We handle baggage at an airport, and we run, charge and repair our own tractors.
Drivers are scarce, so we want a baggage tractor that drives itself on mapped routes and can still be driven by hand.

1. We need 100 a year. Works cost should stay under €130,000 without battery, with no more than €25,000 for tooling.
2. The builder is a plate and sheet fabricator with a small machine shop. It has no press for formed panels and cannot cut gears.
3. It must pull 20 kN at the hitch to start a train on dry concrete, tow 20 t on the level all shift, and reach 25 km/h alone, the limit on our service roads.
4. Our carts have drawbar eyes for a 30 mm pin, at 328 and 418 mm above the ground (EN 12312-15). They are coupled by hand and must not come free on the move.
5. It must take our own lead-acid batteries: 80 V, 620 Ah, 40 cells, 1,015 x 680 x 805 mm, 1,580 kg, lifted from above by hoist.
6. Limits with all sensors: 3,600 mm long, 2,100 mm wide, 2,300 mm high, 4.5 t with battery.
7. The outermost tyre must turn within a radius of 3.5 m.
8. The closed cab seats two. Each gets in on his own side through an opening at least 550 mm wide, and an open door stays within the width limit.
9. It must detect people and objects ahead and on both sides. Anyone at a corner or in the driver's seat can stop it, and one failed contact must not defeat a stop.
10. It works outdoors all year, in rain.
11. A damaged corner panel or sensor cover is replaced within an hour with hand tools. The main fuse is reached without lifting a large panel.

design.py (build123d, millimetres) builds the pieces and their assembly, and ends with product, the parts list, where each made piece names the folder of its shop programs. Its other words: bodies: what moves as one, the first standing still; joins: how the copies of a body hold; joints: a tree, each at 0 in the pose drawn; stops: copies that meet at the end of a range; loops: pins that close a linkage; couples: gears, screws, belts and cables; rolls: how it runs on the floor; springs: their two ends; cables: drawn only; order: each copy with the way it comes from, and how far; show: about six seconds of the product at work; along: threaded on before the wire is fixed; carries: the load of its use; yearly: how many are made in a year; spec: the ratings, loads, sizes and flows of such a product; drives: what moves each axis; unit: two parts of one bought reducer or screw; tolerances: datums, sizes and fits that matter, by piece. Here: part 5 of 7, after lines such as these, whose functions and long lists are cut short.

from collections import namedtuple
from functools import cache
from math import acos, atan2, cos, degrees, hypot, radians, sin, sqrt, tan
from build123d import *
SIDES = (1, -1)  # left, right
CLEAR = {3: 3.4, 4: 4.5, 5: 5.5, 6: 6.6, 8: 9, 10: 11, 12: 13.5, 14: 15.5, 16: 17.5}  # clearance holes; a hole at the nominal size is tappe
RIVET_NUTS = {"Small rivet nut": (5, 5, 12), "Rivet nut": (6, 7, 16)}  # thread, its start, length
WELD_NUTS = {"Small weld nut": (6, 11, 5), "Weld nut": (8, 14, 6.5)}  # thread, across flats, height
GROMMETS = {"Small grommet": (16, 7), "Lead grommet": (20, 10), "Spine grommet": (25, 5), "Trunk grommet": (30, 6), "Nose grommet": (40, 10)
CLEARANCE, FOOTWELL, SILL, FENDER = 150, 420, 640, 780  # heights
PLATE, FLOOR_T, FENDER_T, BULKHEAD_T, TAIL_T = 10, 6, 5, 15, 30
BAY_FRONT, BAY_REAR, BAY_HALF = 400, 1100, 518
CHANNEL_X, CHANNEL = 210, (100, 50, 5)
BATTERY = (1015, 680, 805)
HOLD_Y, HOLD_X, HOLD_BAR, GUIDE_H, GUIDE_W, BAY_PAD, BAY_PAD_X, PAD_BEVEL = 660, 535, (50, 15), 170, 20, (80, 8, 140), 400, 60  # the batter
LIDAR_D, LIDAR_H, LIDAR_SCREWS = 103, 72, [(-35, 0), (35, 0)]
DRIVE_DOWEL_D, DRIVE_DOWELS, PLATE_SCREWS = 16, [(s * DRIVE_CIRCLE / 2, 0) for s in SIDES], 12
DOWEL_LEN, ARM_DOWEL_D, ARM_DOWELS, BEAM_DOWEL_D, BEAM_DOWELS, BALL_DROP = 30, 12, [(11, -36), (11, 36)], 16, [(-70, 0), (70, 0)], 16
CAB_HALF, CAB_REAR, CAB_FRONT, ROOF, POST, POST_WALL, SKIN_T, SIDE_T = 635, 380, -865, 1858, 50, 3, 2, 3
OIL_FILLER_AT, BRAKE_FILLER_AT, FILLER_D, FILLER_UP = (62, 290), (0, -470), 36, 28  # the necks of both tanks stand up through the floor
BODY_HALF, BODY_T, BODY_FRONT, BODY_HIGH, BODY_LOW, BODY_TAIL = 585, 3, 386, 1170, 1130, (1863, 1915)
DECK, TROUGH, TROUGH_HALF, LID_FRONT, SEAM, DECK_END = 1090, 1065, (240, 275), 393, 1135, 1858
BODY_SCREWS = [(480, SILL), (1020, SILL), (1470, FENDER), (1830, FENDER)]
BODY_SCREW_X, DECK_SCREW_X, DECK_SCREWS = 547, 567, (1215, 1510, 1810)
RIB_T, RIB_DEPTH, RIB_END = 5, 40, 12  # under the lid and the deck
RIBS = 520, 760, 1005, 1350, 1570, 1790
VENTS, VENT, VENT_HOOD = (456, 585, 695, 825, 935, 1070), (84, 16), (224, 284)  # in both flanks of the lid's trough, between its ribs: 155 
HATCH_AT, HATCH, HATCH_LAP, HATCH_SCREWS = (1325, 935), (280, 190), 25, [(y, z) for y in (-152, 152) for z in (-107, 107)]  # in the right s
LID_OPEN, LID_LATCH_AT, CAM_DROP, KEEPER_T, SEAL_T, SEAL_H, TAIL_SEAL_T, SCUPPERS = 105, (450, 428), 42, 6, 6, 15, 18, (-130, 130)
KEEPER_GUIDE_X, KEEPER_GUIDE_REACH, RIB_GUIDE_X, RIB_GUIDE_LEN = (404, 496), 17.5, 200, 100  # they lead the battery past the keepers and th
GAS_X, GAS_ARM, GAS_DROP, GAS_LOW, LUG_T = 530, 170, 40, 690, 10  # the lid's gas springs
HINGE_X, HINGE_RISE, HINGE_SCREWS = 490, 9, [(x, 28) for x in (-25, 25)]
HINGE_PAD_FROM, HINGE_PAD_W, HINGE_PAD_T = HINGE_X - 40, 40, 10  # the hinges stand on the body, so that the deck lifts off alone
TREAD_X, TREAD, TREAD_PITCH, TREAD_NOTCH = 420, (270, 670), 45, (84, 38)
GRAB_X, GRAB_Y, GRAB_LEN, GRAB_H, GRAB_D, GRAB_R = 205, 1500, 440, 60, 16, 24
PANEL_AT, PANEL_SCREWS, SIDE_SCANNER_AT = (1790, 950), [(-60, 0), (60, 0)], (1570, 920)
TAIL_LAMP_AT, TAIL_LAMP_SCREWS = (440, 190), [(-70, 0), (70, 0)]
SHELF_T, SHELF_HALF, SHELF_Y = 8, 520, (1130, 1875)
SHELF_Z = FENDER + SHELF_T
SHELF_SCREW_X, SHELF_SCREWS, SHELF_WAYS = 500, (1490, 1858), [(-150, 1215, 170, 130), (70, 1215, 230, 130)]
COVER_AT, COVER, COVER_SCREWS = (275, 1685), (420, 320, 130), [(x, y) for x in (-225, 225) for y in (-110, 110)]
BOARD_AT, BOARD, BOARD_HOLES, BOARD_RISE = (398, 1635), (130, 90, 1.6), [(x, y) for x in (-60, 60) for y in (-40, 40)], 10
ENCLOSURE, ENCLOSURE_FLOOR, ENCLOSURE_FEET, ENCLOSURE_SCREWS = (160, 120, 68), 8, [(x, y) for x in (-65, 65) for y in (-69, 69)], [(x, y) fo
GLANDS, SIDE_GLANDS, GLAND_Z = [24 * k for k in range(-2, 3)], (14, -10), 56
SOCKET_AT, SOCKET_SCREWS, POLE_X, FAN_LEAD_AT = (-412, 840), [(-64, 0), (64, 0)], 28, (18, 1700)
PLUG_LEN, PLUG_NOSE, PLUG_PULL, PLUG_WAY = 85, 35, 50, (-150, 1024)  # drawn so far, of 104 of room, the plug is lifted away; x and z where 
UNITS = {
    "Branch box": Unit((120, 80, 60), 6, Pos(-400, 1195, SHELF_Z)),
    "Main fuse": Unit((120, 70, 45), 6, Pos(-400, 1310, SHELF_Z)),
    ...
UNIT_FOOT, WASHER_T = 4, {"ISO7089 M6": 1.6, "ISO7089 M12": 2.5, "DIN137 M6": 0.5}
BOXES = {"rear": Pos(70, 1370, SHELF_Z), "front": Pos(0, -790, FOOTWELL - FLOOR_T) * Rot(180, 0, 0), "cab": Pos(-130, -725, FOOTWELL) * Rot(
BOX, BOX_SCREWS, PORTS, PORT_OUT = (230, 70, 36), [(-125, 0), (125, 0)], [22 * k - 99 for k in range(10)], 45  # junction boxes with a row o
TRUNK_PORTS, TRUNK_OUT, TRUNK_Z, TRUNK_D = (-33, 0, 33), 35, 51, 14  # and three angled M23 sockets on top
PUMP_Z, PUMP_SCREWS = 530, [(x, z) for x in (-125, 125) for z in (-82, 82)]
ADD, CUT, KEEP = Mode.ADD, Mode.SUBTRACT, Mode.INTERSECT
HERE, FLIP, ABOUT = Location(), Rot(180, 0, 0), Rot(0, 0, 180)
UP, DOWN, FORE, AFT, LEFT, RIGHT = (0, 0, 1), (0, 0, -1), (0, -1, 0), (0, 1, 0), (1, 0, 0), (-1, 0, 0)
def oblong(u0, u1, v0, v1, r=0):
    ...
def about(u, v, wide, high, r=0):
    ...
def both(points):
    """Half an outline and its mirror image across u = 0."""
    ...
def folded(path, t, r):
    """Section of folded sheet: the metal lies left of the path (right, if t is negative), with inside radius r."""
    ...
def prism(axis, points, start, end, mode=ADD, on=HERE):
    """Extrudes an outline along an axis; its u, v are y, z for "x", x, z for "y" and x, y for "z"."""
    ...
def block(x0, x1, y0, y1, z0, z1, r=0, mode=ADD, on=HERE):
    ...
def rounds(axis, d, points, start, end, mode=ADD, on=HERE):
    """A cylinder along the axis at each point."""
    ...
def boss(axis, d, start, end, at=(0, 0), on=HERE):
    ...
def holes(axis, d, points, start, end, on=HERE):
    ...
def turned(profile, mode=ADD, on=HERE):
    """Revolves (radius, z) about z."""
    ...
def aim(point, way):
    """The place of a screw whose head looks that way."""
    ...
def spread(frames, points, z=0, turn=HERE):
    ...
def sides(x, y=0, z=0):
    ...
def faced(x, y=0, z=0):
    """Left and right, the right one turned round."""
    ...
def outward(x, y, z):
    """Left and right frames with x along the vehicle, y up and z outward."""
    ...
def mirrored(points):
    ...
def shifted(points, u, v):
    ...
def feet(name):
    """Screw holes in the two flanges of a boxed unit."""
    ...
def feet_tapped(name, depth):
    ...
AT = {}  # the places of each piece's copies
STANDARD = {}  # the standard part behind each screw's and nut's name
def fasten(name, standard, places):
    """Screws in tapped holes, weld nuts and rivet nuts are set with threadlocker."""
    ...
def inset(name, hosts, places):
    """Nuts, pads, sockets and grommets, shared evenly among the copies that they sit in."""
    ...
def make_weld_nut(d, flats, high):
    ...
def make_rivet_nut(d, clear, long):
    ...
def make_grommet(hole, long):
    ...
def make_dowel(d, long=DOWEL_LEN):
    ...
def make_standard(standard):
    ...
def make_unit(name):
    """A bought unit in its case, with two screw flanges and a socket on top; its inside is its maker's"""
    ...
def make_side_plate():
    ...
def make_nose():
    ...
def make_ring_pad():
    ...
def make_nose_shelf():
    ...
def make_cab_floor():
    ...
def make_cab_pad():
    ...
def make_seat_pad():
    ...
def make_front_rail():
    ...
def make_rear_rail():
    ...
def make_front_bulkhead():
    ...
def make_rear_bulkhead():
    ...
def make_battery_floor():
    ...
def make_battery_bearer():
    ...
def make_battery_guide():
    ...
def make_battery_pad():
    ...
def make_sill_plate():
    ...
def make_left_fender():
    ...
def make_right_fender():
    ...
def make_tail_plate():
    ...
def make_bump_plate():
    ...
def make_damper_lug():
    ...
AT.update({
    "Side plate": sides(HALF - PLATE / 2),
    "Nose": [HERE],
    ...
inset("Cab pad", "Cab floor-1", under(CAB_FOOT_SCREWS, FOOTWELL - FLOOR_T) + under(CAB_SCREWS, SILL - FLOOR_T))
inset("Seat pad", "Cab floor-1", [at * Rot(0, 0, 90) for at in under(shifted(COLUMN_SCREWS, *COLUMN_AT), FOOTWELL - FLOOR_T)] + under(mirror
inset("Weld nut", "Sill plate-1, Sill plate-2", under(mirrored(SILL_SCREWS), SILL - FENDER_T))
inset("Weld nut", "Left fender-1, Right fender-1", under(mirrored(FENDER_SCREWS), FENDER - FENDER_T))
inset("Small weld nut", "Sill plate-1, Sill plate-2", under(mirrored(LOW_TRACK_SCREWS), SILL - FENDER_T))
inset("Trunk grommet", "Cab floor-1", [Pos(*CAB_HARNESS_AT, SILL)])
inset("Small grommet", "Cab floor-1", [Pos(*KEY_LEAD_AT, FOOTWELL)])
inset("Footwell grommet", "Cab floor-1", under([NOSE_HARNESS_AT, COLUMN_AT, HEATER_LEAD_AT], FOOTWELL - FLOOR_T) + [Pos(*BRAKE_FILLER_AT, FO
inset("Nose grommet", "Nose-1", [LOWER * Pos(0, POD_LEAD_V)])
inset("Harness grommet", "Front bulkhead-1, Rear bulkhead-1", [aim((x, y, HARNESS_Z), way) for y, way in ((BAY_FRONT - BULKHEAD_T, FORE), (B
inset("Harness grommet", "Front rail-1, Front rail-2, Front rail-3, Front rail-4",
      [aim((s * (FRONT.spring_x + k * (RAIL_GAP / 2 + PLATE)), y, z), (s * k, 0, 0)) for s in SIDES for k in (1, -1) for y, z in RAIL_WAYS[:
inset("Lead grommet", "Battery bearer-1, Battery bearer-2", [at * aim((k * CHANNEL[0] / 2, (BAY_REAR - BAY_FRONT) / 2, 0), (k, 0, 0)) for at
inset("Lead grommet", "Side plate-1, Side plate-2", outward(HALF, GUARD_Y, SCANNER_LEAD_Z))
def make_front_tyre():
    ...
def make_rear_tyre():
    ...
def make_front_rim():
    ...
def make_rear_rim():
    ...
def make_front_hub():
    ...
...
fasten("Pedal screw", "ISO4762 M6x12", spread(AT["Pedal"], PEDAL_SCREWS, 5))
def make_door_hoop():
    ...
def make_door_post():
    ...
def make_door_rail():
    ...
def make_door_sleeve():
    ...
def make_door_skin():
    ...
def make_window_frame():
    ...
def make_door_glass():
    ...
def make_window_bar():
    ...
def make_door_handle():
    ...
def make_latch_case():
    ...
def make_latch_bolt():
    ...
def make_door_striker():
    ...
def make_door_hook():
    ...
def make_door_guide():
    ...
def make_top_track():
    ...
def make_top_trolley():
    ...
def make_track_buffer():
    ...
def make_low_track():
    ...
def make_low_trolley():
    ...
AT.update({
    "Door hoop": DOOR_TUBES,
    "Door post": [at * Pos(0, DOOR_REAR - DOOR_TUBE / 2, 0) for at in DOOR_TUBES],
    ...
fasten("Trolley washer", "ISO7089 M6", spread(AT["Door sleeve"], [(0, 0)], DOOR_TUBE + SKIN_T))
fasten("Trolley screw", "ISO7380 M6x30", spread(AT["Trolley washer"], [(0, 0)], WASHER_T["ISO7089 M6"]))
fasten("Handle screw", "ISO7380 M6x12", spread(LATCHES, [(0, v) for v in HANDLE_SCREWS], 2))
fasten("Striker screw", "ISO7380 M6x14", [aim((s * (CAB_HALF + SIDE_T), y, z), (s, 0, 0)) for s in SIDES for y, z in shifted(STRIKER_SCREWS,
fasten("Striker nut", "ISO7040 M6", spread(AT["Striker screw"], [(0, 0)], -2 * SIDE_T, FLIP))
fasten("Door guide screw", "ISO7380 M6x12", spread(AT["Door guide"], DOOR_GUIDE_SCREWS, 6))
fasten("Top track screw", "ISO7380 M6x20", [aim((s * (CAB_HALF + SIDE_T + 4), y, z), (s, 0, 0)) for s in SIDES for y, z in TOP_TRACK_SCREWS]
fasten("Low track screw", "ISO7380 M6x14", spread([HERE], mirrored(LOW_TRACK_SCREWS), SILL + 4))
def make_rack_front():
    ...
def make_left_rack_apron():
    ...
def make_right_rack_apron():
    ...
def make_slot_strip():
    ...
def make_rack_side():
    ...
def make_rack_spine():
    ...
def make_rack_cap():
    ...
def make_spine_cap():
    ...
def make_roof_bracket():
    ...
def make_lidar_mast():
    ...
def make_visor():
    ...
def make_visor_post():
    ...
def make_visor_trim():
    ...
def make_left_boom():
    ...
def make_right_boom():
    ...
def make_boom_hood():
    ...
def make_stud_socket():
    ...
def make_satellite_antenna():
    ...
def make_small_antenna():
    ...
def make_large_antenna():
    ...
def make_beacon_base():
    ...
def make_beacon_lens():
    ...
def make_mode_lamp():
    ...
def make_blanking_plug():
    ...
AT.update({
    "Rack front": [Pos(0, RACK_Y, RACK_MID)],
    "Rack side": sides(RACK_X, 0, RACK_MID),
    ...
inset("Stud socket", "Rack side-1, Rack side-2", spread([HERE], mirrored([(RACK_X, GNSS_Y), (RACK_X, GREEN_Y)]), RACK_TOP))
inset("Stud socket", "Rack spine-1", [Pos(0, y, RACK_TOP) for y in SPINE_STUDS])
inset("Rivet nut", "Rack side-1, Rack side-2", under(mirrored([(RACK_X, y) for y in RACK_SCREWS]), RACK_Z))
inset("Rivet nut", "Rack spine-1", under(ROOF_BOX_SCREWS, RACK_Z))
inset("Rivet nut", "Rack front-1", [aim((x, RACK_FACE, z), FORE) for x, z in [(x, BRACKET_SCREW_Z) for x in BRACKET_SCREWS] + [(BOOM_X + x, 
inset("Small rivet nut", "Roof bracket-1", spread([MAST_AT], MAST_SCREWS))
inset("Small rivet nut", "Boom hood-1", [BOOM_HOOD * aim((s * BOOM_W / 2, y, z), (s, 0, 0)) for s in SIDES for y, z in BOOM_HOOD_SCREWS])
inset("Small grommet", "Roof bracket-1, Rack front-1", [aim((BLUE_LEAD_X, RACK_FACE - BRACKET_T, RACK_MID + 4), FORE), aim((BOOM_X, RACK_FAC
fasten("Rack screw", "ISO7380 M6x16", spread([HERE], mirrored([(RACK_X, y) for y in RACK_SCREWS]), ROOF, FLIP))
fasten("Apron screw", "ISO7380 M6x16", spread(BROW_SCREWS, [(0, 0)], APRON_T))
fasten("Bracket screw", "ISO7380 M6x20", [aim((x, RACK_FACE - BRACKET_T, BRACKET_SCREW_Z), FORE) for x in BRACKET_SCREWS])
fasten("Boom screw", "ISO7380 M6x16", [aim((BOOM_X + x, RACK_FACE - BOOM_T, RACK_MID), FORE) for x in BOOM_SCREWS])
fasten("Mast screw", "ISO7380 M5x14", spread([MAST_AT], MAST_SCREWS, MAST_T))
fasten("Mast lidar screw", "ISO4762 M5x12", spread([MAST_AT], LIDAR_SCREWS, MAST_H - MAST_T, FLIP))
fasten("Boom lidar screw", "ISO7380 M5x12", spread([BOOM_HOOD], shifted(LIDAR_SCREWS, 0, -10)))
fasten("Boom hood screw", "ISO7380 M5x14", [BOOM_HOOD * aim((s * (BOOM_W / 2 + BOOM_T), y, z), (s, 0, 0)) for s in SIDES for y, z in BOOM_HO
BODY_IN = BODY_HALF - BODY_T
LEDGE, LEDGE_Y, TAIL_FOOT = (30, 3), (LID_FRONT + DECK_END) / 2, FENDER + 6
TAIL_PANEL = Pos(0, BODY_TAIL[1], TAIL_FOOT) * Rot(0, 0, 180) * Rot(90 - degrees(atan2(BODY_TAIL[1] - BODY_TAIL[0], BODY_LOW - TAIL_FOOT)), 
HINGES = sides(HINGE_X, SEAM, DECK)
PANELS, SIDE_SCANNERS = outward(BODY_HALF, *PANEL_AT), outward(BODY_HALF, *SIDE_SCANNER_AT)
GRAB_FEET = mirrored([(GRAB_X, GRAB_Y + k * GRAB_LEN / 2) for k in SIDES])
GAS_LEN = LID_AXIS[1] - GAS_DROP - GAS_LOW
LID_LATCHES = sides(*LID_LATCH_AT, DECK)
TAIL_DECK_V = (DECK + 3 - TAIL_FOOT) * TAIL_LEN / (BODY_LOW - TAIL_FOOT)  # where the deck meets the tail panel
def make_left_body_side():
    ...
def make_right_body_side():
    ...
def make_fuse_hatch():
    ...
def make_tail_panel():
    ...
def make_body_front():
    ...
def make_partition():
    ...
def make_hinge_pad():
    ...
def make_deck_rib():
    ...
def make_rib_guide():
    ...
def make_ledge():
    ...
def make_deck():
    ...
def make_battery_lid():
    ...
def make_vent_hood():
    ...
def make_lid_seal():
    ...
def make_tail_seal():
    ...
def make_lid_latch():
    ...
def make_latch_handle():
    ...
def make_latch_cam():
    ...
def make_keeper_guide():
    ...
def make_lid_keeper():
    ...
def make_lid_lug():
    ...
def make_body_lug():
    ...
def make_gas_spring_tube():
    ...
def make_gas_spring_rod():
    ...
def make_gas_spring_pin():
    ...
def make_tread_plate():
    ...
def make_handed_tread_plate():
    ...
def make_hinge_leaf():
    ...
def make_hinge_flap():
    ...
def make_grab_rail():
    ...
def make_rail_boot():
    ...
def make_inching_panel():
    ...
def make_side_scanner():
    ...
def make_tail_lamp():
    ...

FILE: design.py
AT.update({
    "Left body side": [HERE], "Right body side": [HERE],
    "Tail panel": [TAIL_PANEL], "Body front": [Pos(0, BODY_FRONT, 0)],
    "Partition": [HERE],
    "Hinge pad": [Pos(s * HINGE_X, SEAM, DECK - HINGE_PAD_T / 2) * Rot(0, 90 - 90 * s, 0) for s in SIDES],
    "Fuse hatch": outward(BODY_HALF, *HATCH_AT)[1:],
    "Vent hood": sides(sum(VENT_HOOD) / 2, (LID_FRONT + SEAM) / 2, DECK),
    "Deck rib": [Pos(0, y, 0) for y in RIBS],
    "Rib guide": [Pos(s * RIB_GUIDE_X, RIBS[2] + k * RIB_T / 2, 0) * Rot(0, 0, 90 - 90 * k) for s in SIDES for k in SIDES],
    "Ledge": spread(faced(BODY_IN, LEDGE_Y, DECK - BODY_T), [(0, 0)], turn=Rot(0, 180, 0)),
    "Deck": [HERE], "Battery lid": [HERE],
    **{name: [Pos(k * s * TREAD_X, SEAM - k * (TREAD[1] / 2 + 5), DECK) * Rot(0, 0, 90 - 90 * k) for k in (-1, 1)] for name, s in zip(("Tread plate", "Handed tread plate"), SIDES)},
    "Lid seal": [Pos(0, y, DECK) for y in (BODY_FRONT + BODY_T, SEAM + 2 - SEAL_T)],
    "Tail seal": [TAIL_PANEL * Pos(0, TAIL_DECK_V, -BODY_T) * Rot(-90, 0, 0)],
    "Lid latch": LID_LATCHES, "Latch handle": LID_LATCHES,
    "Latch nut": spread(LID_LATCHES, [(0, 0)], -BODY_T, FLIP),
    "Latch cam": spread(LID_LATCHES, [(0, 0)], -CAM_DROP),
    "Lid keeper": sides(LID_LATCH_AT[0], BODY_FRONT + BODY_T, DECK - CAM_DROP),
    "Keeper guide": [at for x in KEEPER_GUIDE_X for at in sides(x, BODY_FRONT + BODY_T, DECK - CAM_DROP)],
    **dict.fromkeys(("Gas spring tube", "Gas spring rod"), sides(GAS_X, SEAM - GAS_ARM, GAS_LOW)),
    "Body lug": sides(GAS_X + 6 + LUG_T / 2, SEAM - GAS_ARM, GAS_LOW),
    "Lid lug": sides(GAS_X + 6 + LUG_T / 2, SEAM - GAS_ARM, GAS_LOW + GAS_LEN),
    "Gas spring pin": [aim((s * (GAS_X - 6), SEAM - GAS_ARM, GAS_LOW + z), (-s, 0, 0)) for z in (0, GAS_LEN) for s in SIDES],
    "Hinge leaf": HINGES, "Hinge flap": HINGES,
    "Grab rail": sides(GRAB_X, GRAB_Y, TROUGH),
    "Rail boot": spread([HERE], GRAB_FEET, TROUGH),
    "Inching panel": PANELS, "Side scanner": SIDE_SCANNERS,
    "Tail lamp": spread([TAIL_PANEL], mirrored([TAIL_LAMP_AT])),
    "Stop button": spread(AT["Stop box"], [(0, 0)], 56),
    "Rear stop button": spread(PANELS, [(0, 0)], 24),
})
HINGE_HOLES = [at * Pos(x, k * y, 0) for k in (1, -1) for at in HINGES for x, y in HINGE_SCREWS]
inset("Rivet nut", "Ledge-1, Ledge-2", spread([HERE], mirrored([(DECK_SCREW_X, y) for y in DECK_SCREWS]), DECK - BODY_T))
inset("Rivet nut", "Battery lid-1", HINGE_HOLES[len(HINGE_HOLES) // 2 :])
inset("Rivet nut", "Right body side-1", spread(AT["Fuse hatch"], HATCH_SCREWS))
inset("Harness grommet", "Partition-1", [aim((PLUG_WAY[0], SEAM + 2 + BODY_T, PLUG_WAY[1]), AFT)])
fasten("Hatch screw", "ISO7380 M6x16", spread(AT["Fuse hatch"], HATCH_SCREWS, SKIN_T))
fasten("Body screw", "ISO4017 M8x16", [Pos(s * BODY_SCREW_X, y, z + BODY_T) for s in SIDES for y, z in BODY_SCREWS])
fasten("Deck screw", "ISO7380 M6x16", spread([HERE], mirrored([(DECK_SCREW_X, y) for y in DECK_SCREWS]), DECK))
fasten("Hinge screw", "ISO7380 M6x20", spread(HINGE_HOLES, [(0, 0)], 4))
fasten("Cam screw", "ISO7380 M5x10", spread(AT["Latch cam"], [(0, 0)], -4, FLIP))
fasten("Grab rail screw", "ISO4017 M8x16", spread([HERE], GRAB_FEET, TROUGH - BODY_T, FLIP))
fasten("Panel screw", "ISO4762 M5x10", [at for k in (0, 1) for at in spread([PANELS[k]], PANEL_SCREWS, -BODY_T, FLIP) + spread([SIDE_SCANNERS[k]], LIDAR_SCREWS, -BODY_T, FLIP)])
fasten("Tail lamp screw", "ISO4762 M5x10", spread(AT["Tail lamp"], TAIL_LAMP_SCREWS, -BODY_T, FLIP))


# ---------------------------------------------------------------- Battery, power plate and hydraulics

BATTERY_AT = Pos(0, (BAY_FRONT + BAY_REAR) / 2, CLEARANCE + PLATE + CHANNEL[1])
SHELF_UNITS = [name for name, unit in UNITS.items() if abs(unit.at.position.Z - SHELF_Z) < 1]
PUMP_AT = Pos(0, BAY_FRONT - BULKHEAD_T, PUMP_Z) * Rot(90, 0, 0)
COVER_WAYS = [(-105, 75, 160, 80), (105, 75, 160, 80)]
BATTERY_TOP = BATTERY_AT.position.Z + BATTERY[2]
CELL_PITCH, CELL_POST = (124, 132), 35
CELLS = [((i - 3.5) * CELL_PITCH[0], (j - 2) * CELL_PITCH[1]) for i in range(8) for j in range(5)]  # in series, from one corner of the tray to the opposite one
BRIDGE_Z, SOCKET = BATTERY_TOP - 20, (110, 110, 64)  # the connector lies on the battery, under the lid
SOCKET_ON_TRAY = shifted(SOCKET_SCREWS, SOCKET_AT[0], SOCKET_AT[1] - BATTERY_AT.position.Y)
TIE_ROD_LEN, TIE_ROD_FOOT = 750, CLEARANCE + PLATE + GUIDE_H - 24


@cache
def make_battery():
    long, wide, high = BATTERY
    with BuildPart() as part:  # steel tray with forty cells
        block(-long / 2, long / 2, -wide / 2, wide / 2, 0, high)
        block(6 - long / 2, long / 2 - 6, 6 - wide / 2, wide / 2 - 6, high - 55, high, mode=CUT)
        with Locations(*((x, y, high - 50) for x, y in CELLS)):
            Box(120, 128, 10)
        with Locations(*((x + CELL_PITCH[0] / 2, y + CELL_POST * (-1) ** round(x / CELL_PITCH[0] + 0.5), high - 40) for x, y in CELLS if x < 400)):
            Box(84, 24, 10)
        holes("x", 30, [(y, high - 28) for y in (-230, 230)], -long, -long / 2 + 6)  # lifting eyes
        holes("x", 30, [(y, high - 28) for y in (-230, 230)], long / 2 - 6, long)
        (x, y), top = SOCKET_ON_TRAY[1], BRIDGE_Z - BATTERY_AT.position.Z
        block(6 - long / 2, x + 12, y - 20, y + 20, top - 10, top)  # the connector's bridge
        block(x - 100, x, y - 55, wide / 2 - 6, top - 10, top)
        holes("z", 6, SOCKET_ON_TRAY, top - 10, top)
    return part.part


@cache
def make_battery_socket():
    wide, long, high = SOCKET
    with BuildPart() as part:  # the battery's half
        block(-wide / 2, wide / 2, -long / 2, long / 2, 0, high, 8)
        block(-wide / 2 - 18, wide / 2 + 18, -20, 20, 0, UNIT_FOOT, 5)
        prism("y", about(0, high / 2, wide - 16, high - 16, 6), long / 2 - PLUG_NOSE, long / 2, CUT)
        holes("z", CLEAR[6], SOCKET_SCREWS, 0, UNIT_FOOT)
    return part.part


@cache
def make_battery_plug():
    wide, long, high = SOCKET
    with BuildPart() as part:  # the tractor's half, on slack leads; drawn out by its handle, it makes room for the charger's plug
        block(-wide / 2, wide / 2, long / 2, long / 2 + PLUG_LEN, 0, high - 10, 8)
        prism("y", about(0, high / 2, wide - 16.4, high - 16.4, 6), long / 2 - PLUG_NOSE + 0.5, long / 2 + 60)
        prism("y", about(0, high + 1, wide, 42, 14), long / 2 + 40, long / 2 + 56)
        prism("y", about(0, high + 2, wide - 20, 20, 6), long / 2 + 40, long / 2 + 56, CUT)
    return part.part


@cache
def make_battery_clamp():
    wide, thick = HOLD_BAR
    with BuildPart() as part:  # it bears on the tray's two end walls, 35 above the insulated cell links
        prism("z", about(0, 0, 2 * HOLD_X + 30, wide), 0, thick)
        holes("z", CLEAR[12], mirrored([(HOLD_X, 0)]), 0, thick)
    return part.part


@cache
def make_heat_sink():
    long, wide, high = UNITS["Heat sink"].size
    with BuildPart() as part:  # under the traction inverter, with paste on both faces of the plate; the fans blow into the fins, which are open fore and aft
        block(-long / 2 - 20, long / 2 + 20, -wide / 2, wide / 2, 0, UNIT_FOOT, 5)
        block(-long / 2, long / 2, -wide / 2, wide / 2, 0, 12)
        with Locations((0, 0, 12)), GridLocations((long - 2) / 27, 0, 28, 1):
            Box(2, wide, high - 42, align=(Align.CENTER, Align.CENTER, Align.MIN))
        for x in (-long / 4, long / 4):
            prism("z", about(x, 0, 120, 120, 6), high - 30, high)
            holes("z", 114, [(x, 0)], high - 30, high)
            boss("z", 44, high - 30, high, (x, 0))
            for a in range(0, 180, 30):  # finger guard; the blades are left out
                block(-58, 58, -1, 1, high - 2, high, on=Pos(x, 0, 0) * Rot(0, 0, a))
            for r in (33, 45):
                turned(oblong(r, r + 2, high - 2, high), on=Pos(x, 0, 0))
        holes("z", CLEAR[6], feet("Heat sink"), 0, UNIT_FOOT)
    return part.part


def filler(axis, at, start, end, on=HERE):
    """A tank's neck with its cap."""
    boss(axis, FILLER_D, start, end, at, on)
    boss(axis, FILLER_D + 4, end + (14 if start > end else -14), end, at, on)


@cache
def make_brake_unit():
    at = UNITS["Brake unit"].at.position
    with BuildPart() as part:
        add(make_unit("Brake unit"))
        filler("z", (BRAKE_FILLER_AT[0] - at.X, at.Y - BRAKE_FILLER_AT[1]), 0, -FLOOR_T - FILLER_UP)
    return part.part


@cache
def make_board_case():
    long, wide, high = ENCLOSURE
    with BuildPart() as part:  # with its seven cable glands
        block(-long / 2, long / 2, -wide / 2 - 18, wide / 2 + 18, 0, UNIT_FOOT, 5)
        block(-long / 2, long / 2, -wide / 2, wide / 2, 0, high, 6)
        prism("z", both([(66, -56), (66, -46, 5), (76, -46), (76, 46), (66, 46, 5), (66, 56)]), ENCLOSURE_FLOOR, high, CUT)
        rounds("y", 16, [(x, GLAND_Z) for x in GLANDS], -wide / 2 - 18, -wide / 2)
        holes("y", 6.2, [(x, GLAND_Z) for x in GLANDS], -wide, 0)
        rounds("x", 16, [(y, GLAND_Z) for y in SIDE_GLANDS], -long / 2 - 18, -long / 2)
        holes("x", 6.2, [(y, GLAND_Z) for y in SIDE_GLANDS], -long, 0)
        holes("z", CLEAR[6], ENCLOSURE_FEET, 0, UNIT_FOOT)
        holes("z", 3, BOARD_HOLES, 2, ENCLOSURE_FLOOR)
        holes("z", 5, ENCLOSURE_SCREWS, high - 14, high)
    return part.part


@cache
def make_board_case_lid():
    with BuildPart() as part:  # the gasket in its groove is left out
        prism("z", about(0, 0, *ENCLOSURE[:2], 6), 0, 6)
        prism("z", about(0, 0, 130, 108, 6), 0, 3, CUT)
        holes("z", CLEAR[5], ENCLOSURE_SCREWS, 0, 6)
    return part.part


@cache
def make_power_plate():
    with BuildPart() as part:
        block(-SHELF_HALF, SHELF_HALF, *SHELF_Y, FENDER, SHELF_Z, 10)
        holes("z", CLEAR[8], mirrored([(SHELF_SCREW_X, y) for y in SHELF_SCREWS]), FENDER, SHELF_Z)
        for way in SHELF_WAYS:
            prism("z", about(*way, 12), FENDER, SHELF_Z, CUT)
        holes("z", 6, BOX_SCREWS, -SHELF_T, 0, BOXES["rear"])
        for name in (*SHELF_UNITS, "Heat sink"):
            feet_tapped(name, SHELF_T)
        holes("z", 6, shifted(COVER_SCREWS, *COVER_AT), FENDER, SHELF_Z)
        holes("z", 6, shifted(ENCLOSURE_FEET, *BOARD_AT), FENDER, SHELF_Z)
        holes("z", 16, [FAN_LEAD_AT], FENDER, SHELF_Z)
    return part.part


@cache
def make_computer_cover():
    long, wide, high = COVER
    with BuildPart() as part:
        prism("y", folded([(-long / 2 - 28, 0), (-long / 2, 0), (-long / 2, high), (long / 2, high), (long / 2, 0), (long / 2 + 28, 0)], SKIN_T, 2), 4 - wide / 2, wide / 2 - 4)
        prism("x", folded([(-wide / 2, 1), (-wide / 2, high), (wide / 2, high), (wide / 2, 1)], SKIN_T, 2), 4 - long / 2, long / 2 - 4)
        for way in COVER_WAYS:
            prism("y", about(*way, 15), -wide, 0, CUT)  # the harness enters here
        holes("z", CLEAR[6], COVER_SCREWS, 0, SKIN_T)
    return part.part


@cache
def make_stop_board():
    with BuildPart() as part:
        prism("z", about(0, 0, *BOARD[:2]), 0, BOARD[2])
        holes("z", 3.2, BOARD_HOLES, 0, BOARD[2])
    return part.part


@cache
def make_board_spacer():
    with BuildPart() as part:
        turned(oblong(1.6, 3, 0, BOARD_RISE))
    return part.part

@cache
def make_junction_box():
    long, wide, high = BOX
    with BuildPart() as part:
        block(-long / 2 - 20, long / 2 + 20, -wide / 2, wide / 2, 0, UNIT_FOOT, 5)
        block(-long / 2, long / 2, -wide / 2, wide / 2, 0, high, 6)
        rounds("y", 14, [(x, high / 2) for x in PORTS], -PORT_OUT, PORT_OUT)
        for x in TRUNK_PORTS:
            prism("x", [(-13, high), (13, high), (13, TRUNK_Z + 13, 12), (-13, TRUNK_Z + 13)], x - 13, x + 13)
        rounds("y", 23, [(x, TRUNK_Z) for x in TRUNK_PORTS], -TRUNK_OUT, -13)
        holes("z", CLEAR[6], BOX_SCREWS, 0, UNIT_FOOT)
    return part.part


@cache
def make_power_pack():
    with BuildPart() as part:  # motor, gear pump, manifold with filter, tank
        block(-145, 145, -95, 95, 0, 8, 10)
        block(-30, 30, -62, 62, 8, 140, 6)
        boss("x", 124, -140, -30, (0, 76))
        boss("x", 130, 30, 140, (0, 76))
        filler("y", (OIL_FILLER_AT[0], PUMP_AT.position.Y - OIL_FILLER_AT[1]), 30, SILL + FILLER_UP - PUMP_Z)  # with a dipstick
        holes("z", CLEAR[8], PUMP_SCREWS, 0, 8)
    return part.part


AT.update({name: [unit.at] for name, unit in UNITS.items()})
AT.update({
    "Battery": [BATTERY_AT],
    "Power plate": [HERE],
    "Computer cover": [Pos(*COVER_AT, SHELF_Z)],
    "Board case": [Pos(*BOARD_AT, SHELF_Z)], "Board case lid": [Pos(*BOARD_AT, SHELF_Z + ENCLOSURE[2])],
    "Stop board": [Pos(*BOARD_AT, SHELF_Z + ENCLOSURE_FLOOR + BOARD_RISE)],
    "Board spacer": spread([Pos(*BOARD_AT, SHELF_Z + ENCLOSURE_FLOOR)], BOARD_HOLES),
    **dict.fromkeys(("Battery socket", "Battery plug"), [Pos(*SOCKET_AT, BRIDGE_Z)]),
    "Battery clamp": [Pos(0, HOLD_Y, BATTERY_TOP)],
    "Power pack": [PUMP_AT],
    "Junction box": list(BOXES.values()),
})
on_feet = lambda *names: [at for name in names for at in spread(AT[name], feet(name), UNIT_FOOT)]
fasten("Plate screw", "ISO4017 M8x20", spread([HERE], mirrored([(SHELF_SCREW_X, y) for y in SHELF_SCREWS]), SHELF_Z))
fasten("Unit screw", "ISO4762 M6x10", on_feet(*SHELF_UNITS, "Heat sink") + spread([BOXES["rear"]], BOX_SCREWS, UNIT_FOOT) + spread(AT["Board case"], ENCLOSURE_FEET, UNIT_FOOT))
fasten("Case lid screw", "ISO4762 M5x16", spread(AT["Board case lid"], ENCLOSURE_SCREWS, 6))
fasten("Socket screw", "ISO4762 M6x14", spread(AT["Battery socket"], SOCKET_SCREWS, UNIT_FOOT))
fasten("Tie rod", f"ROD M12x{TIE_ROD_LEN}", sides(HOLD_X, HOLD_Y, TIE_ROD_FOOT + TIE_ROD_LEN))
fasten("Tie rod washer", "ISO7089 M12", sides(HOLD_X, HOLD_Y, BATTERY_TOP + HOLD_BAR[1]))
fasten("Tie rod nut", "ISO7040 M12", spread(AT["Tie rod washer"], [(0, 0)], WASHER_T["ISO7089 M12"]))
inset("Small grommet", "Power plate-1", [Pos(*FAN_LEAD_AT, SHELF_Z)])
fasten("Floor unit screw", "ISO4762 M6x10", on_feet("Valve block", "Brake unit", "Heater") + spread([BOXES["cab"]], BOX_SCREWS, UNIT_FOOT))
fasten("Front box washer", "DIN137 M6", spread([BOXES["front"]], BOX_SCREWS, UNIT_FOOT))
fasten("Front box screw", "ISO4762 M6x10", spread(AT["Front box washer"], [(0, 0)], WASHER_T["DIN137 M6"]))
fasten("Roof box screw", "ISO4762 M6x20", spread([BOXES["roof"]], BOX_SCREWS, UNIT_FOOT) + on_feet("Radio unit"))
fasten("Cover screw", "ISO7380 M6x8", spread(AT["Computer cover"], COVER_SCREWS, SKIN_T))
fasten("Board screw", "ISO4762 M3x16", spread(AT["Stop board"], BOARD_HOLES, BOARD[2]))
fasten("Pump screw", "ISO4762 M8x20", spread([PUMP_AT], PUMP_SCREWS, 8))


if __name__ == "__main__":
    assembly = Compound(children=[
        *[at * make_side_plate() for at in AT["Side plate"]],  # Side plate
        AT["Nose"][0] * make_nose(),  # Nose-1
        *[at * make_ring_pad() for at in AT["Ring pad"]],  # Ring pad
        AT["Nose shelf"][0] * make_nose_shelf(),  # Nose shelf-1
        AT["Cab floor"][0] * make_cab_floor(),  # Cab floor-1
        *[at * make_front_rail() for at in AT["Front rail"]],  # Front rail
        *[at * make_rear_rail() for at in AT["Rear rail"]],  # Rear rail
        AT["Front bulkhead"][0] * make_front_bulkhead(),  # Front bulkhead-1
        AT["Rear bulkhead"][0] * make_rear_bulkhead(),  # Rear bulkhead-1
        AT["Battery floor"][0] * make_battery_floor(),  # Battery floor-1
        *[at * make_battery_bearer() for at in AT["Battery bearer"]],  # Battery bearer
        *[at * make_battery_guide() for at in AT["Battery guide"]],  # Battery guide
        *[at * make_battery_pad() for at in AT["Battery pad"]],  # Battery pad
        *[at * make_sill_plate() for at in AT["Sill plate"]],  # Sill plate
        AT["Left fender"][0] * make_left_fender(),  # Left fender-1
        AT["Right fender"][0] * make_right_fender(),  # Right fender-1
        AT["Tail plate"][0] * make_tail_plate(),  # Tail plate-1
        *[at * make_bump_plate() for at in AT["Bump plate"]],  # Bump plate
        *[at * make_damper_lug() for at in AT["Damper lug"]],  # Damper lug
        *[at * make_cab_pad() for at in AT["Cab pad"]],  # Cab pad
        *[at * make_seat_pad() for at in AT["Seat pad"]],  # Seat pad
        *[at * make_weld_nut(*WELD_NUTS["Weld nut"]) for at in AT["Weld nut"]],  # Weld nut
        *[at * make_weld_nut(*WELD_NUTS["Small weld nut"]) for at in AT["Small weld nut"]],  # Small weld nut
        AT["Trunk grommet"][0] * make_grommet(*GROMMETS["Trunk grommet"]),  # Trunk grommet-1
        *[at * make_grommet(*GROMMETS["Footwell grommet"]) for at in AT["Footwell grommet"]],  # Footwell grommet
        AT["Nose grommet"][0] * make_grommet(*GROMMETS["Nose grommet"]),  # Nose grommet-1
        *[at * make_grommet(*GROMMETS["Harness grommet"]) for at in AT["Harness grommet"]],  # Harness grommet
        *[at * make_grommet(*GROMMETS["Lead grommet"]) for at in AT["Lead grommet"]],  # Lead grommet
        *[at * make_front_tyre() for at in AT["Front tyre"]],  # Front tyre
        *[at * make_rear_tyre() for at in AT["Rear tyre"]],  # Rear tyre
        *[at * make_front_rim() for at in AT["Front rim"]],  # Front rim
        *[at * make_rear_rim() for at in AT["Rear rim"]],  # Rear rim
        *[at * make_front_hub() for at in AT["Front hub"]],  # Front hub
        *[at * make_rear_hub() for at in AT["Rear hub"]],  # Rear hub
        *[at * make_front_caliper() for at in AT["Front caliper"]],  # Front caliper
        *[at * make_rear_caliper() for at in AT["Rear caliper"]],  # Rear caliper
        *[at * make_front_spindle() for at in AT["Front spindle"]],  # Front spindle
        *[at * make_rear_spindle() for at in AT["Rear spindle"]],  # Rear spindle
        *[at * make_front_disc() for at in AT["Front disc"]],  # Front disc
        *[at * make_rear_disc() for at in AT["Rear disc"]],  # Rear disc
        *[at * make_front_caliper_plate() for at in AT["Front caliper plate"]],  # Front caliper plate
        *[at * make_rear_caliper_plate() for at in AT["Rear caliper plate"]],  # Rear caliper plate
        *[at * make_bearing_cone() for at in AT["Bearing cone"]],  # Bearing cone
        *[at * make_bearing_cup() for at in AT["Bearing cup"]],  # Bearing cup
        *[at * make_hub_seal() for at in AT["Hub seal"]],  # Hub seal
        *[at * make_tab_washer() for at in AT["Tab washer"]],  # Tab washer
        *[at * make_hub_nut() for at in AT["Hub nut"]],  # Hub nut
        *[at * make_hub_cap() for at in AT["Hub cap"]],  # Hub cap
        *[at * make_speed_sensor() for at in AT["Speed sensor"]],  # Speed sensor
        *[at * make_thin_nut() for at in AT["Speed sensor nut"]],  # Speed sensor nut
        *[at * make_front_spring() for at in AT["Front spring"]],  # Front spring
        *[at * make_rear_spring() for at in AT["Rear spring"]],  # Rear spring
        *[at * make_spring_clamp() for at in AT["Spring clamp"]],  # Spring clamp
        *[at * make_shackle_link() for at in AT["Shackle link"]],  # Shackle link
        *[at * make_shackle_sleeve() for at in AT["Shackle sleeve"]],  # Shackle sleeve
        *[at * make_spring_shim() for at in AT["Spring shim"]],  # Spring shim
        *[at * make_bump_stop() for at in AT["Bump stop"]],  # Bump stop
        *[at * make_rebound_hoop() for at in AT["Rebound hoop"]],  # Rebound hoop
        *[at * make_damper_tube() for at in AT["Damper tube"]],  # Damper tube
        *[at * make_damper_rod() for at in AT["Damper rod"]],  # Damper rod
        *[at * make_damper_pin() for at in AT["Damper pin"]],  # Damper pin
        *[at * make_wheel_stud() for at in AT["Wheel stud"]],  # Wheel stud
        *[at * make_wheel_nut() for at in AT["Wheel nut"]],  # Wheel nut
        *[at * make_caliper_dowel() for at in AT["Caliper dowel"]],  # Caliper dowel
        AT["Front beam"][0] * make_front_beam(),  # Front beam-1
        *[at * make_knuckle() for at in AT["Knuckle"]],  # Knuckle
        *[at * make_kingpin() for at in AT["Kingpin"]],  # Kingpin
        *[at * make_cross_pin() for at in AT["Cross pin"]],  # Cross pin
        *[at * make_grease_nipple() for at in AT["Grease nipple"]],  # Grease nipple
        *[at * make_kingpin_bush() for at in AT["Kingpin bush"]],  # Kingpin bush
        *[at * make_thrust_bearing() for at in AT["Thrust bearing"]],  # Thrust bearing
        *[at * make_kingpin_shim() for at in AT["Kingpin shim"]],  # Kingpin shim
        *[at * make_thrust_washer() for at in AT["Thrust washer"]],  # Thrust washer
        *[at * make_angle_sensor() for at in AT["Angle sensor"]],  # Angle sensor
        *[at * make_steering_arm() for at in AT["Steering arm"]],  # Steering arm
        *[at * make_steering_link() for at in AT["Steering link"]],  # Steering link
        *[at * make_rod_ball() for at in AT["Rod ball"]],  # Rod ball
        *[at * make_link_pin() for at in AT["Link pin"]],  # Link pin
        *[at * make_sensor_magnet() for at in AT["Sensor magnet"]],  # Sensor magnet
        *[at * make_dowel(ARM_DOWEL_D) for at in AT["Arm dowel"]],  # Arm dowel
        *[at * make_dowel(BEAM_DOWEL_D) for at in AT["Beam dowel"]],  # Beam dowel
        AT["Cylinder plate"][0] * make_cylinder_plate(),  # Cylinder plate-1
        AT["Steering cylinder"][0] * make_steering_cylinder(),  # Steering cylinder-1
        AT["Steering rod"][0] * make_steering_rod(),  # Steering rod-1
        AT["Gear case"][0] * make_gear_case(),  # Gear case-1
        AT["Differential"][0] * make_differential(),  # Differential-1
        AT["Input pinion"][0] * make_input_pinion(),  # Input pinion-1
        AT["Countershaft"][0] * make_countershaft(),  # Countershaft-1
        *[at * make_side_gear() for at in AT["Side gear"]],  # Side gear
        *[at * make_shaft_bearing() for at in AT["Shaft bearing"]],  # Shaft bearing
        AT["Pinion bearing"][0] * make_pinion_bearing(),  # Pinion bearing-1
        *[at * make_differential_bearing() for at in AT["Differential bearing"]],  # Differential bearing
        AT["Motor housing"][0] * make_motor_housing(),  # Motor housing-1
        AT["Motor stator"][0] * make_motor_stator(),  # Motor stator-1
        AT["Motor rotor"][0] * make_motor_rotor(),  # Motor rotor-1
        *[at * make_motor_bearing() for at in AT["Motor bearing"]],  # Motor bearing
        AT["Motor encoder"][0] * make_motor_encoder(),  # Motor encoder-1
        *[at * make_half_shaft() for at in AT["Half shaft"]],  # Half shaft
        *[at * make_dowel(DRIVE_DOWEL_D) for at in AT["Drive dowel"]],  # Drive dowel
        *[at * make_axle_flange() for at in AT["Axle flange"]],  # Axle flange
        *[at * make_axle_dowel() for at in AT["Axle dowel"]],  # Axle dowel
        *[at * make_axle_tube() for at in AT["Axle tube"]],  # Axle tube
        *[at * make_spring_saddle() for at in AT["Spring saddle"]],  # Spring saddle
        *[at * make_u_bolt() for at in AT["U-bolt"]],  # U-bolt
        AT["Hitch plate"][0] * make_hitch_plate(),  # Hitch plate-1
        *[at * make_hitch_jaw() for at in AT["Hitch jaw"]],  # Hitch jaw
        AT["Hitch guide"][0] * make_hitch_guide(),  # Hitch guide-1
        AT["Hitch pin"][0] * make_hitch_pin(),  # Hitch pin-1
        AT["Hitch handle"][0] * make_hitch_handle(),  # Hitch handle-1
        AT["Plunger body"][0] * make_plunger_body(),  # Plunger body-1
        AT["Plunger pin"][0] * make_plunger_pin(),  # Plunger pin-1
        AT["Ballast"][0] * make_ballast(),  # Ballast-1
        *[at * make_grille() for at in AT["Grille"]],  # Grille
        *[at * make_headlamp() for at in AT["Headlamp"]],  # Headlamp
        *[at * make_headlamp_insert() for at in AT["Headlamp insert"]],  # Headlamp insert
        *[at * make_stop_box() for at in AT["Stop box"]],  # Stop box
        AT["Left wing"][0] * make_left_wing(),  # Left wing-1
        AT["Right wing"][0] * make_right_wing(),  # Right wing-1
        *[at * make_load_ring() for at in AT["Load ring"]],  # Load ring
        *[at * make_fog_lamp() for at in AT["Fog lamp"]],  # Fog lamp
        *[at * make_round_marker() for at in AT["Round marker"]],  # Round marker
        *[at * make_long_marker() for at in AT["Long marker"]],  # Long marker
        AT["Pod shell"][0] * make_pod_shell(),  # Pod shell-1
        AT["Pod top"][0] * make_pod_top(),  # Pod top-1
        AT["Pod hood"][0] * make_pod_hood(),  # Pod hood-1
        *[at * make_hood_cheek() for at in AT["Hood cheek"]],  # Hood cheek
        *[at * make_buffer() for at in AT["Buffer"]],  # Buffer
        AT["Nose camera"][0] * make_nose_camera(),  # Nose camera-1
        AT["Sounder"][0] * make_sounder(),  # Sounder-1
        *[at * make_guard_top() for at in AT["Guard top"]],  # Guard top
        *[at * make_guard_skirt() for at in AT["Guard skirt"]],  # Guard skirt
        *[at * make_guard_tray() for at in AT["Guard tray"]],  # Guard tray
        *[at * make_guard_mat() for at in AT["Guard mat"]],  # Guard mat
        *[at * make_safety_scanner() for at in AT["Safety scanner"]],  # Safety scanner
        *[at * make_kick_panel() for at in AT["Kick panel"]],  # Kick panel
        *[at * make_grommet(*GROMMETS["Small grommet"]) for at in AT["Small grommet"]],  # Small grommet
        AT["Left hoop"][0] * make_left_hoop(),  # Left hoop-1
        AT["Right hoop"][0] * make_right_hoop(),  # Right hoop-1
        *[at * make_cab_foot() for at in AT["Cab foot"]],  # Cab foot
        *[at * make_cab_post() for at in AT["Cab post"]],  # Cab post
        *[at * make_roof_bow() for at in AT["Roof bow"]],  # Roof bow
        AT["Screen header"][0] * make_screen_header(),  # Screen header-1
        AT["Cowl"][0] * make_cowl(),  # Cowl-1
        AT["Cab sill"][0] * make_cab_sill(),  # Cab sill-1
        *[at * make_cab_side() for at in AT["Cab side"]],  # Cab side
        AT["Roof"][0] * make_roof(),  # Roof-1
        AT["Windscreen"][0] * make_windscreen(),  # Windscreen-1
        AT["Screen bead"][0] * make_screen_bead(),  # Screen bead-1
        AT["Back wall"][0] * make_back_wall(),  # Back wall-1
        AT["Rear window"][0] * make_rear_window(),  # Rear window-1
        *[at * make_window_guard() for at in AT["Window guard"]],  # Window guard
        AT["Cowl seal"][0] * make_cowl_seal(),  # Cowl seal-1
        AT["Work lamp"][0] * make_work_lamp(),  # Work lamp-1
        *[at * make_wiper_motor() for at in AT["Wiper motor"]],  # Wiper motor
        *[at * make_wiper_spindle() for at in AT["Wiper spindle"]],  # Wiper spindle
        *[at * make_wiper_nut() for at in AT["Wiper nut"]],  # Wiper nut
        *[at * make_wiper_arm() for at in AT["Wiper arm"]],  # Wiper arm
        *[at * make_pillar_camera() for at in AT["Pillar camera"]],  # Pillar camera
        AT["Left mirror arm"][0] * make_left_mirror_arm(),  # Left mirror arm-1
        AT["Right mirror arm"][0] * make_right_mirror_arm(),  # Right mirror arm-1
        AT["Left mirror"][0] * make_left_mirror(),  # Left mirror-1
        AT["Right mirror"][0] * make_right_mirror(),  # Right mirror-1
        AT["Dash"][0] * make_dash(),  # Dash-1
        AT["Display"][0] * make_display(),  # Display-1
        AT["Key switch"][0] * make_key_switch(),  # Key switch-1
        AT["Heater switch"][0] * make_rotary_switch(),  # Heater switch-1
        AT["Reset button"][0] * make_reset_button(),  # Reset button-1
        AT["Mode switch"][0] * make_key_switch(),  # Mode switch-1
        AT["Parking switch"][0] * make_parking_switch(),  # Parking switch-1
        AT["Lamp switch"][0] * make_rotary_switch(),  # Lamp switch-1
        *[at * make_panel_nut() for at in AT["Switch nut"]],  # Switch nut
        *[at * make_seat() for at in AT["Seat"]],  # Seat
        AT["Steering column"][0] * make_steering_column(),  # Steering column-1
        AT["Column switch"][0] * make_column_switch(),  # Column switch-1
        AT["Steering wheel"][0] * make_steering_wheel(),  # Steering wheel-1
        *[at * make_pedal() for at in AT["Pedal"]],  # Pedal
        *[at * make_rivet_nut(*RIVET_NUTS["Rivet nut"]) for at in AT["Rivet nut"]],  # Rivet nut
        *[at * make_rivet_nut(*RIVET_NUTS["Small rivet nut"]) for at in AT["Small rivet nut"]],  # Small rivet nut
        AT["Spine grommet"][0] * make_grommet(*GROMMETS["Spine grommet"]),  # Spine grommet-1
        *[at * make_door_hoop() for at in AT["Door hoop"]],  # Door hoop
        *[at * make_door_post() for at in AT["Door post"]],  # Door post
        *[at * make_door_rail() for at in AT["Door rail"]],  # Door rail
        *[at * make_door_sleeve() for at in AT["Door sleeve"]],  # Door sleeve
        *[at * make_door_skin() for at in AT["Door skin"]],  # Door skin
        *[at * make_window_frame() for at in AT["Window frame"]],  # Window frame
        *[at * make_door_glass() for at in AT["Door glass"]],  # Door glass
        *[at * make_window_bar() for at in AT["Window bar"]],  # Window bar
        *[at * make_door_handle() for at in AT["Door handle"]],  # Door handle

        *[at * make_latch_case() for at in AT["Latch case"]],  # Latch case
        *[at * make_latch_bolt() for at in AT["Latch bolt"]],  # Latch bolt
        *[at * make_door_striker() for at in AT["Door striker"]],  # Door striker
        *[at * make_door_hook() for at in AT["Door hook"]],  # Door hook
        *[at * make_door_guide() for at in AT["Door guide"]],  # Door guide
        *[at * make_top_track() for at in AT["Top track"]],  # Top track
        *[at * make_top_trolley() for at in AT["Top trolley"]],  # Top trolley
        *[at * make_track_buffer() for at in AT["Track buffer"]],  # Track buffer
        *[at * make_low_track() for at in AT["Low track"]],  # Low track
        *[at * make_low_trolley() for at in AT["Low trolley"]],  # Low trolley
        AT["Rack front"][0] * make_rack_front(),  # Rack front-1
        *[at * make_rack_side() for at in AT["Rack side"]],  # Rack side
        AT["Rack spine"][0] * make_rack_spine(),  # Rack spine-1
        AT["Left rack apron"][0] * make_left_rack_apron(),  # Left rack apron-1
        AT["Right rack apron"][0] * make_right_rack_apron(),  # Right rack apron-1
        *[at * make_slot_strip() for at in AT["Slot strip"]],  # Slot strip
        *[at * make_rack_cap() for at in AT["Rack cap"]],  # Rack cap
        AT["Spine cap"][0] * make_spine_cap(),  # Spine cap-1
        AT["Roof bracket"][0] * make_roof_bracket(),  # Roof bracket-1
        AT["Lidar mast"][0] * make_lidar_mast(),  # Lidar mast-1
        AT["Visor post"][0] * make_visor_post(),  # Visor post-1
        AT["Visor"][0] * make_visor(),  # Visor-1
        AT["Visor trim"][0] * make_visor_trim(),  # Visor trim-1
        AT["Left boom"][0] * make_left_boom(),  # Left boom-1
        AT["Right boom"][0] * make_right_boom(),  # Right boom-1
        AT["Boom hood"][0] * make_boom_hood(),  # Boom hood-1
        *[at * make_lidar() for at in AT["Lidar"]],  # Lidar
        *[at * make_satellite_antenna() for at in AT["Satellite antenna"]],  # Satellite antenna
        AT["Small antenna"][0] * make_small_antenna(),  # Small antenna-1
        AT["Large antenna"][0] * make_large_antenna(),  # Large antenna-1
        AT["Orange beacon base"][0] * make_beacon_base(),  # Orange beacon base-1
        AT["Green beacon base"][0] * make_beacon_base(),  # Green beacon base-1
        AT["Orange beacon lens"][0] * make_beacon_lens(),  # Orange beacon lens-1
        AT["Green beacon lens"][0] * make_beacon_lens(),  # Green beacon lens-1
        AT["Mode lamp"][0] * make_mode_lamp(),  # Mode lamp-1
        AT["Mode lamp nut"][0] * make_thin_nut(),  # Mode lamp nut-1
        AT["Blanking plug"][0] * make_blanking_plug(),  # Blanking plug-1
        *[at * make_stud_socket() for at in AT["Stud socket"]],  # Stud socket
        AT["Left body side"][0] * make_left_body_side(),  # Left body side-1
        AT["Right body side"][0] * make_right_body_side(),  # Right body side-1
        AT["Tail panel"][0] * make_tail_panel(),  # Tail panel-1
        AT["Body front"][0] * make_body_front(),  # Body front-1
        AT["Partition"][0] * make_partition(),  # Partition-1
        *[at * make_hinge_pad() for at in AT["Hinge pad"]],  # Hinge pad
        AT["Fuse hatch"][0] * make_fuse_hatch(),  # Fuse hatch-1
        *[at * make_vent_hood() for at in AT["Vent hood"]],  # Vent hood
        *[at * make_deck_rib() for at in AT["Deck rib"]],  # Deck rib
        *[at * make_rib_guide() for at in AT["Rib guide"]],  # Rib guide
        *[at * make_ledge() for at in AT["Ledge"]],  # Ledge
        AT["Deck"][0] * make_deck(),  # Deck-1
        AT["Battery lid"][0] * make_battery_lid(),  # Battery lid-1
        *[at * make_tread_plate() for at in AT["Tread plate"]],  # Tread plate
        *[at * make_handed_tread_plate() for at in AT["Handed tread plate"]],  # Handed tread plate
        *[at * make_lid_seal() for at in AT["Lid seal"]],  # Lid seal
        AT["Tail seal"][0] * make_tail_seal(),  # Tail seal-1
        *[at * make_lid_latch() for at in AT["Lid latch"]],  # Lid latch
        *[at * make_latch_handle() for at in AT["Latch handle"]],  # Latch handle
        *[at * make_panel_nut() for at in AT["Latch nut"]],  # Latch nut
        *[at * make_latch_cam() for at in AT["Latch cam"]],  # Latch cam
        *[at * make_lid_keeper() for at in AT["Lid keeper"]],  # Lid keeper
        *[at * make_keeper_guide() for at in AT["Keeper guide"]],  # Keeper guide
        *[at * make_lid_lug() for at in AT["Lid lug"]],  # Lid lug
        *[at * make_body_lug() for at in AT["Body lug"]],  # Body lug
        *[at * make_gas_spring_tube() for at in AT["Gas spring tube"]],  # Gas spring tube
        *[at * make_gas_spring_rod() for at in AT["Gas spring rod"]],  # Gas spring rod
        *[at * make_gas_spring_pin() for at in AT["Gas spring pin"]],  # Gas spring pin
        *[at * make_hinge_leaf() for at in AT["Hinge leaf"]],  # Hinge leaf
        *[at * make_hinge_flap() for at in AT["Hinge flap"]],  # Hinge flap
        *[at * make_grab_rail() for at in AT["Grab rail"]],  # Grab rail
        *[at * make_rail_boot() for at in AT["Rail boot"]],  # Rail boot
        *[at * make_inching_panel() for at in AT["Inching panel"]],  # Inching panel
        *[at * make_side_scanner() for at in AT["Side scanner"]],  # Side scanner
        *[at * make_tail_lamp() for at in AT["Tail lamp"]],  # Tail lamp
        *[at * make_stop_button() for at in AT["Stop button"]],  # Stop button
        *[at * make_stop_button() for at in AT["Rear stop button"]],  # Rear stop button
        AT["Battery socket"][0] * make_battery_socket(),  # Battery socket-1
        AT["Battery plug"][0] * make_battery_plug(),  # Battery plug-1
        AT["Branch box"][0] * make_unit("Branch box"),  # Branch box-1
        AT["Main fuse"][0] * make_unit("Main fuse"),  # Main fuse-1
        AT["Main contactor"][0] * make_unit("Main contactor"),  # Main contactor-1
        AT["Traction inverter"][0] * make_unit("Traction inverter"),  # Traction inverter-1
        AT["Heat sink"][0] * make_heat_sink(),  # Heat sink-1
        AT["Pump inverter"][0] * make_unit("Pump inverter"),  # Pump inverter-1
        AT["Converter"][0] * make_unit("Converter"),  # Converter-1
        AT["Backup battery"][0] * make_unit("Backup battery"),  # Backup battery-1
        AT["Navigation computer"][0] * make_unit("Navigation computer"),  # Navigation computer-1
        AT["Safety controller"][0] * make_unit("Safety controller"),  # Safety controller-1
        AT["Ethernet switch"][0] * make_unit("Ethernet switch"),  # Ethernet switch-1
        AT["Valve block"][0] * make_unit("Valve block"),  # Valve block-1
        AT["Brake unit"][0] * make_brake_unit(),  # Brake unit-1
        AT["Heater"][0] * make_unit("Heater"),  # Heater-1
        AT["Radio unit"][0] * make_unit("Radio unit"),  # Radio unit-1
        AT["Battery"][0] * make_battery(),  # Battery-1
        AT["Battery clamp"][0] * make_battery_clamp(),  # Battery clamp-1
        AT["Power plate"][0] * make_power_plate(),  # Power plate-1
        AT["Computer cover"][0] * make_computer_cover(),  # Computer cover-1
        AT["Board case"][0] * make_board_case(),  # Board case-1
        AT["Board case lid"][0] * make_board_case_lid(),  # Board case lid-1
        AT["Stop board"][0] * make_stop_board(),  # Stop board-1
        *[at * make_board_spacer() for at in AT["Board spacer"]],  # Board spacer
        AT["Power pack"][0] * make_power_pack(),  # Power pack-1
        *[at * make_junction_box() for at in AT["Junction box"]],  # Junction box
        *[at * make_standard(STANDARD["Front disc screw"]) for at in AT["Front disc screw"]],  # Front disc screw
        *[at * make_standard(STANDARD["Rear disc screw"]) for at in AT["Rear disc screw"]],  # Rear disc screw
        *[at * make_standard(STANDARD["Caliper screw"]) for at in AT["Caliper screw"]],  # Caliper screw
        *[at * make_standard(STANDARD["Spindle screw"]) for at in AT["Spindle screw"]],  # Spindle screw
        *[at * make_standard(STANDARD["Caliper plate screw"]) for at in AT["Caliper plate screw"]],  # Caliper plate screw
        *[at * make_standard(STANDARD["Spring bolt"]) for at in AT["Spring bolt"]],  # Spring bolt
        *[at * make_standard(STANDARD["Spring nut"]) for at in AT["Spring nut"]],  # Spring nut
        *[at * make_standard(STANDARD["Shackle bolt"]) for at in AT["Shackle bolt"]],  # Shackle bolt
        *[at * make_standard(STANDARD["Shackle nut"]) for at in AT["Shackle nut"]],  # Shackle nut
        *[at * make_standard(STANDARD["Clamp bolt"]) for at in AT["Clamp bolt"]],  # Clamp bolt
        *[at * make_standard(STANDARD["U-bolt nut"]) for at in AT["U-bolt nut"]],  # U-bolt nut
        *[at * make_standard(STANDARD["Hoop screw"]) for at in AT["Hoop screw"]],  # Hoop screw
        *[at * make_standard(STANDARD["Link nut"]) for at in AT["Link nut"]],  # Link nut
        *[at * make_standard(STANDARD["Arm screw"]) for at in AT["Arm screw"]],  # Arm screw
        *[at * make_standard(STANDARD["Angle sensor screw"]) for at in AT["Angle sensor screw"]],  # Angle sensor screw
        *[at * make_standard(STANDARD["Lock stop screw"]) for at in AT["Lock stop screw"]],  # Lock stop screw
        *[at * make_standard(STANDARD["Lock stop nut"]) for at in AT["Lock stop nut"]],  # Lock stop nut
        *[at * make_standard(STANDARD["Beam screw"]) for at in AT["Beam screw"]],  # Beam screw
        *[at * make_standard(STANDARD["Cylinder screw"]) for at in AT["Cylinder screw"]],  # Cylinder screw
        *[at * make_standard(STANDARD["Axle screw"]) for at in AT["Axle screw"]],  # Axle screw
        *[at * make_standard(STANDARD["Motor screw"]) for at in AT["Motor screw"]],  # Motor screw
        *[at * make_standard(STANDARD["Half shaft screw"]) for at in AT["Half shaft screw"]],  # Half shaft screw
        *[at * make_standard(STANDARD["Hitch bolt"]) for at in AT["Hitch bolt"]],  # Hitch bolt
        *[at * make_standard(STANDARD["Guide screw"]) for at in AT["Guide screw"]],  # Guide screw
        *[at * make_standard(STANDARD["Ballast bolt"]) for at in AT["Ballast bolt"]],  # Ballast bolt
        *[at * make_standard(STANDARD["Grille screw"]) for at in AT["Grille screw"]],  # Grille screw
        *[at * make_standard(STANDARD["Headlamp nut"]) for at in AT["Headlamp nut"]],  # Headlamp nut
        *[at * make_standard(STANDARD["Stop box screw"]) for at in AT["Stop box screw"]],  # Stop box screw
        *[at * make_standard(STANDARD["Wing screw"]) for at in AT["Wing screw"]],  # Wing screw
        *[at * make_standard(STANDARD["Pod screw"]) for at in AT["Pod screw"]],  # Pod screw
        *[at * make_standard(STANDARD["Buffer screw"]) for at in AT["Buffer screw"]],  # Buffer screw
        *[at * make_standard(STANDARD["Pod lidar screw"]) for at in AT["Pod lidar screw"]],  # Pod lidar screw
        *[at * make_standard(STANDARD["Pod camera screw"]) for at in AT["Pod camera screw"]],  # Pod camera screw
        *[at * make_standard(STANDARD["Guard screw"]) for at in AT["Guard screw"]],  # Guard screw
        *[at * make_standard(STANDARD["Guard nut"]) for at in AT["Guard nut"]],  # Guard nut
        *[at * make_standard(STANDARD["Skirt screw"]) for at in AT["Skirt screw"]],  # Skirt screw
        *[at * make_standard(STANDARD["Tray screw"]) for at in AT["Tray screw"]],  # Tray screw
        *[at * make_standard(STANDARD["Scanner screw"]) for at in AT["Scanner screw"]],  # Scanner screw
        *[at * make_standard(STANDARD["Kick screw"]) for at in AT["Kick screw"]],  # Kick screw
        *[at * make_standard(STANDARD["Cab foot screw"]) for at in AT["Cab foot screw"]],  # Cab foot screw
        *[at * make_standard(STANDARD["Cab screw"]) for at in AT["Cab screw"]],  # Cab screw
        *[at * make_standard(STANDARD["Roof screw"]) for at in AT["Roof screw"]],  # Roof screw
        *[at * make_standard(STANDARD["Mirror screw"]) for at in AT["Mirror screw"]],  # Mirror screw
        *[at * make_standard(STANDARD["Camera screw"]) for at in AT["Camera screw"]],  # Camera screw
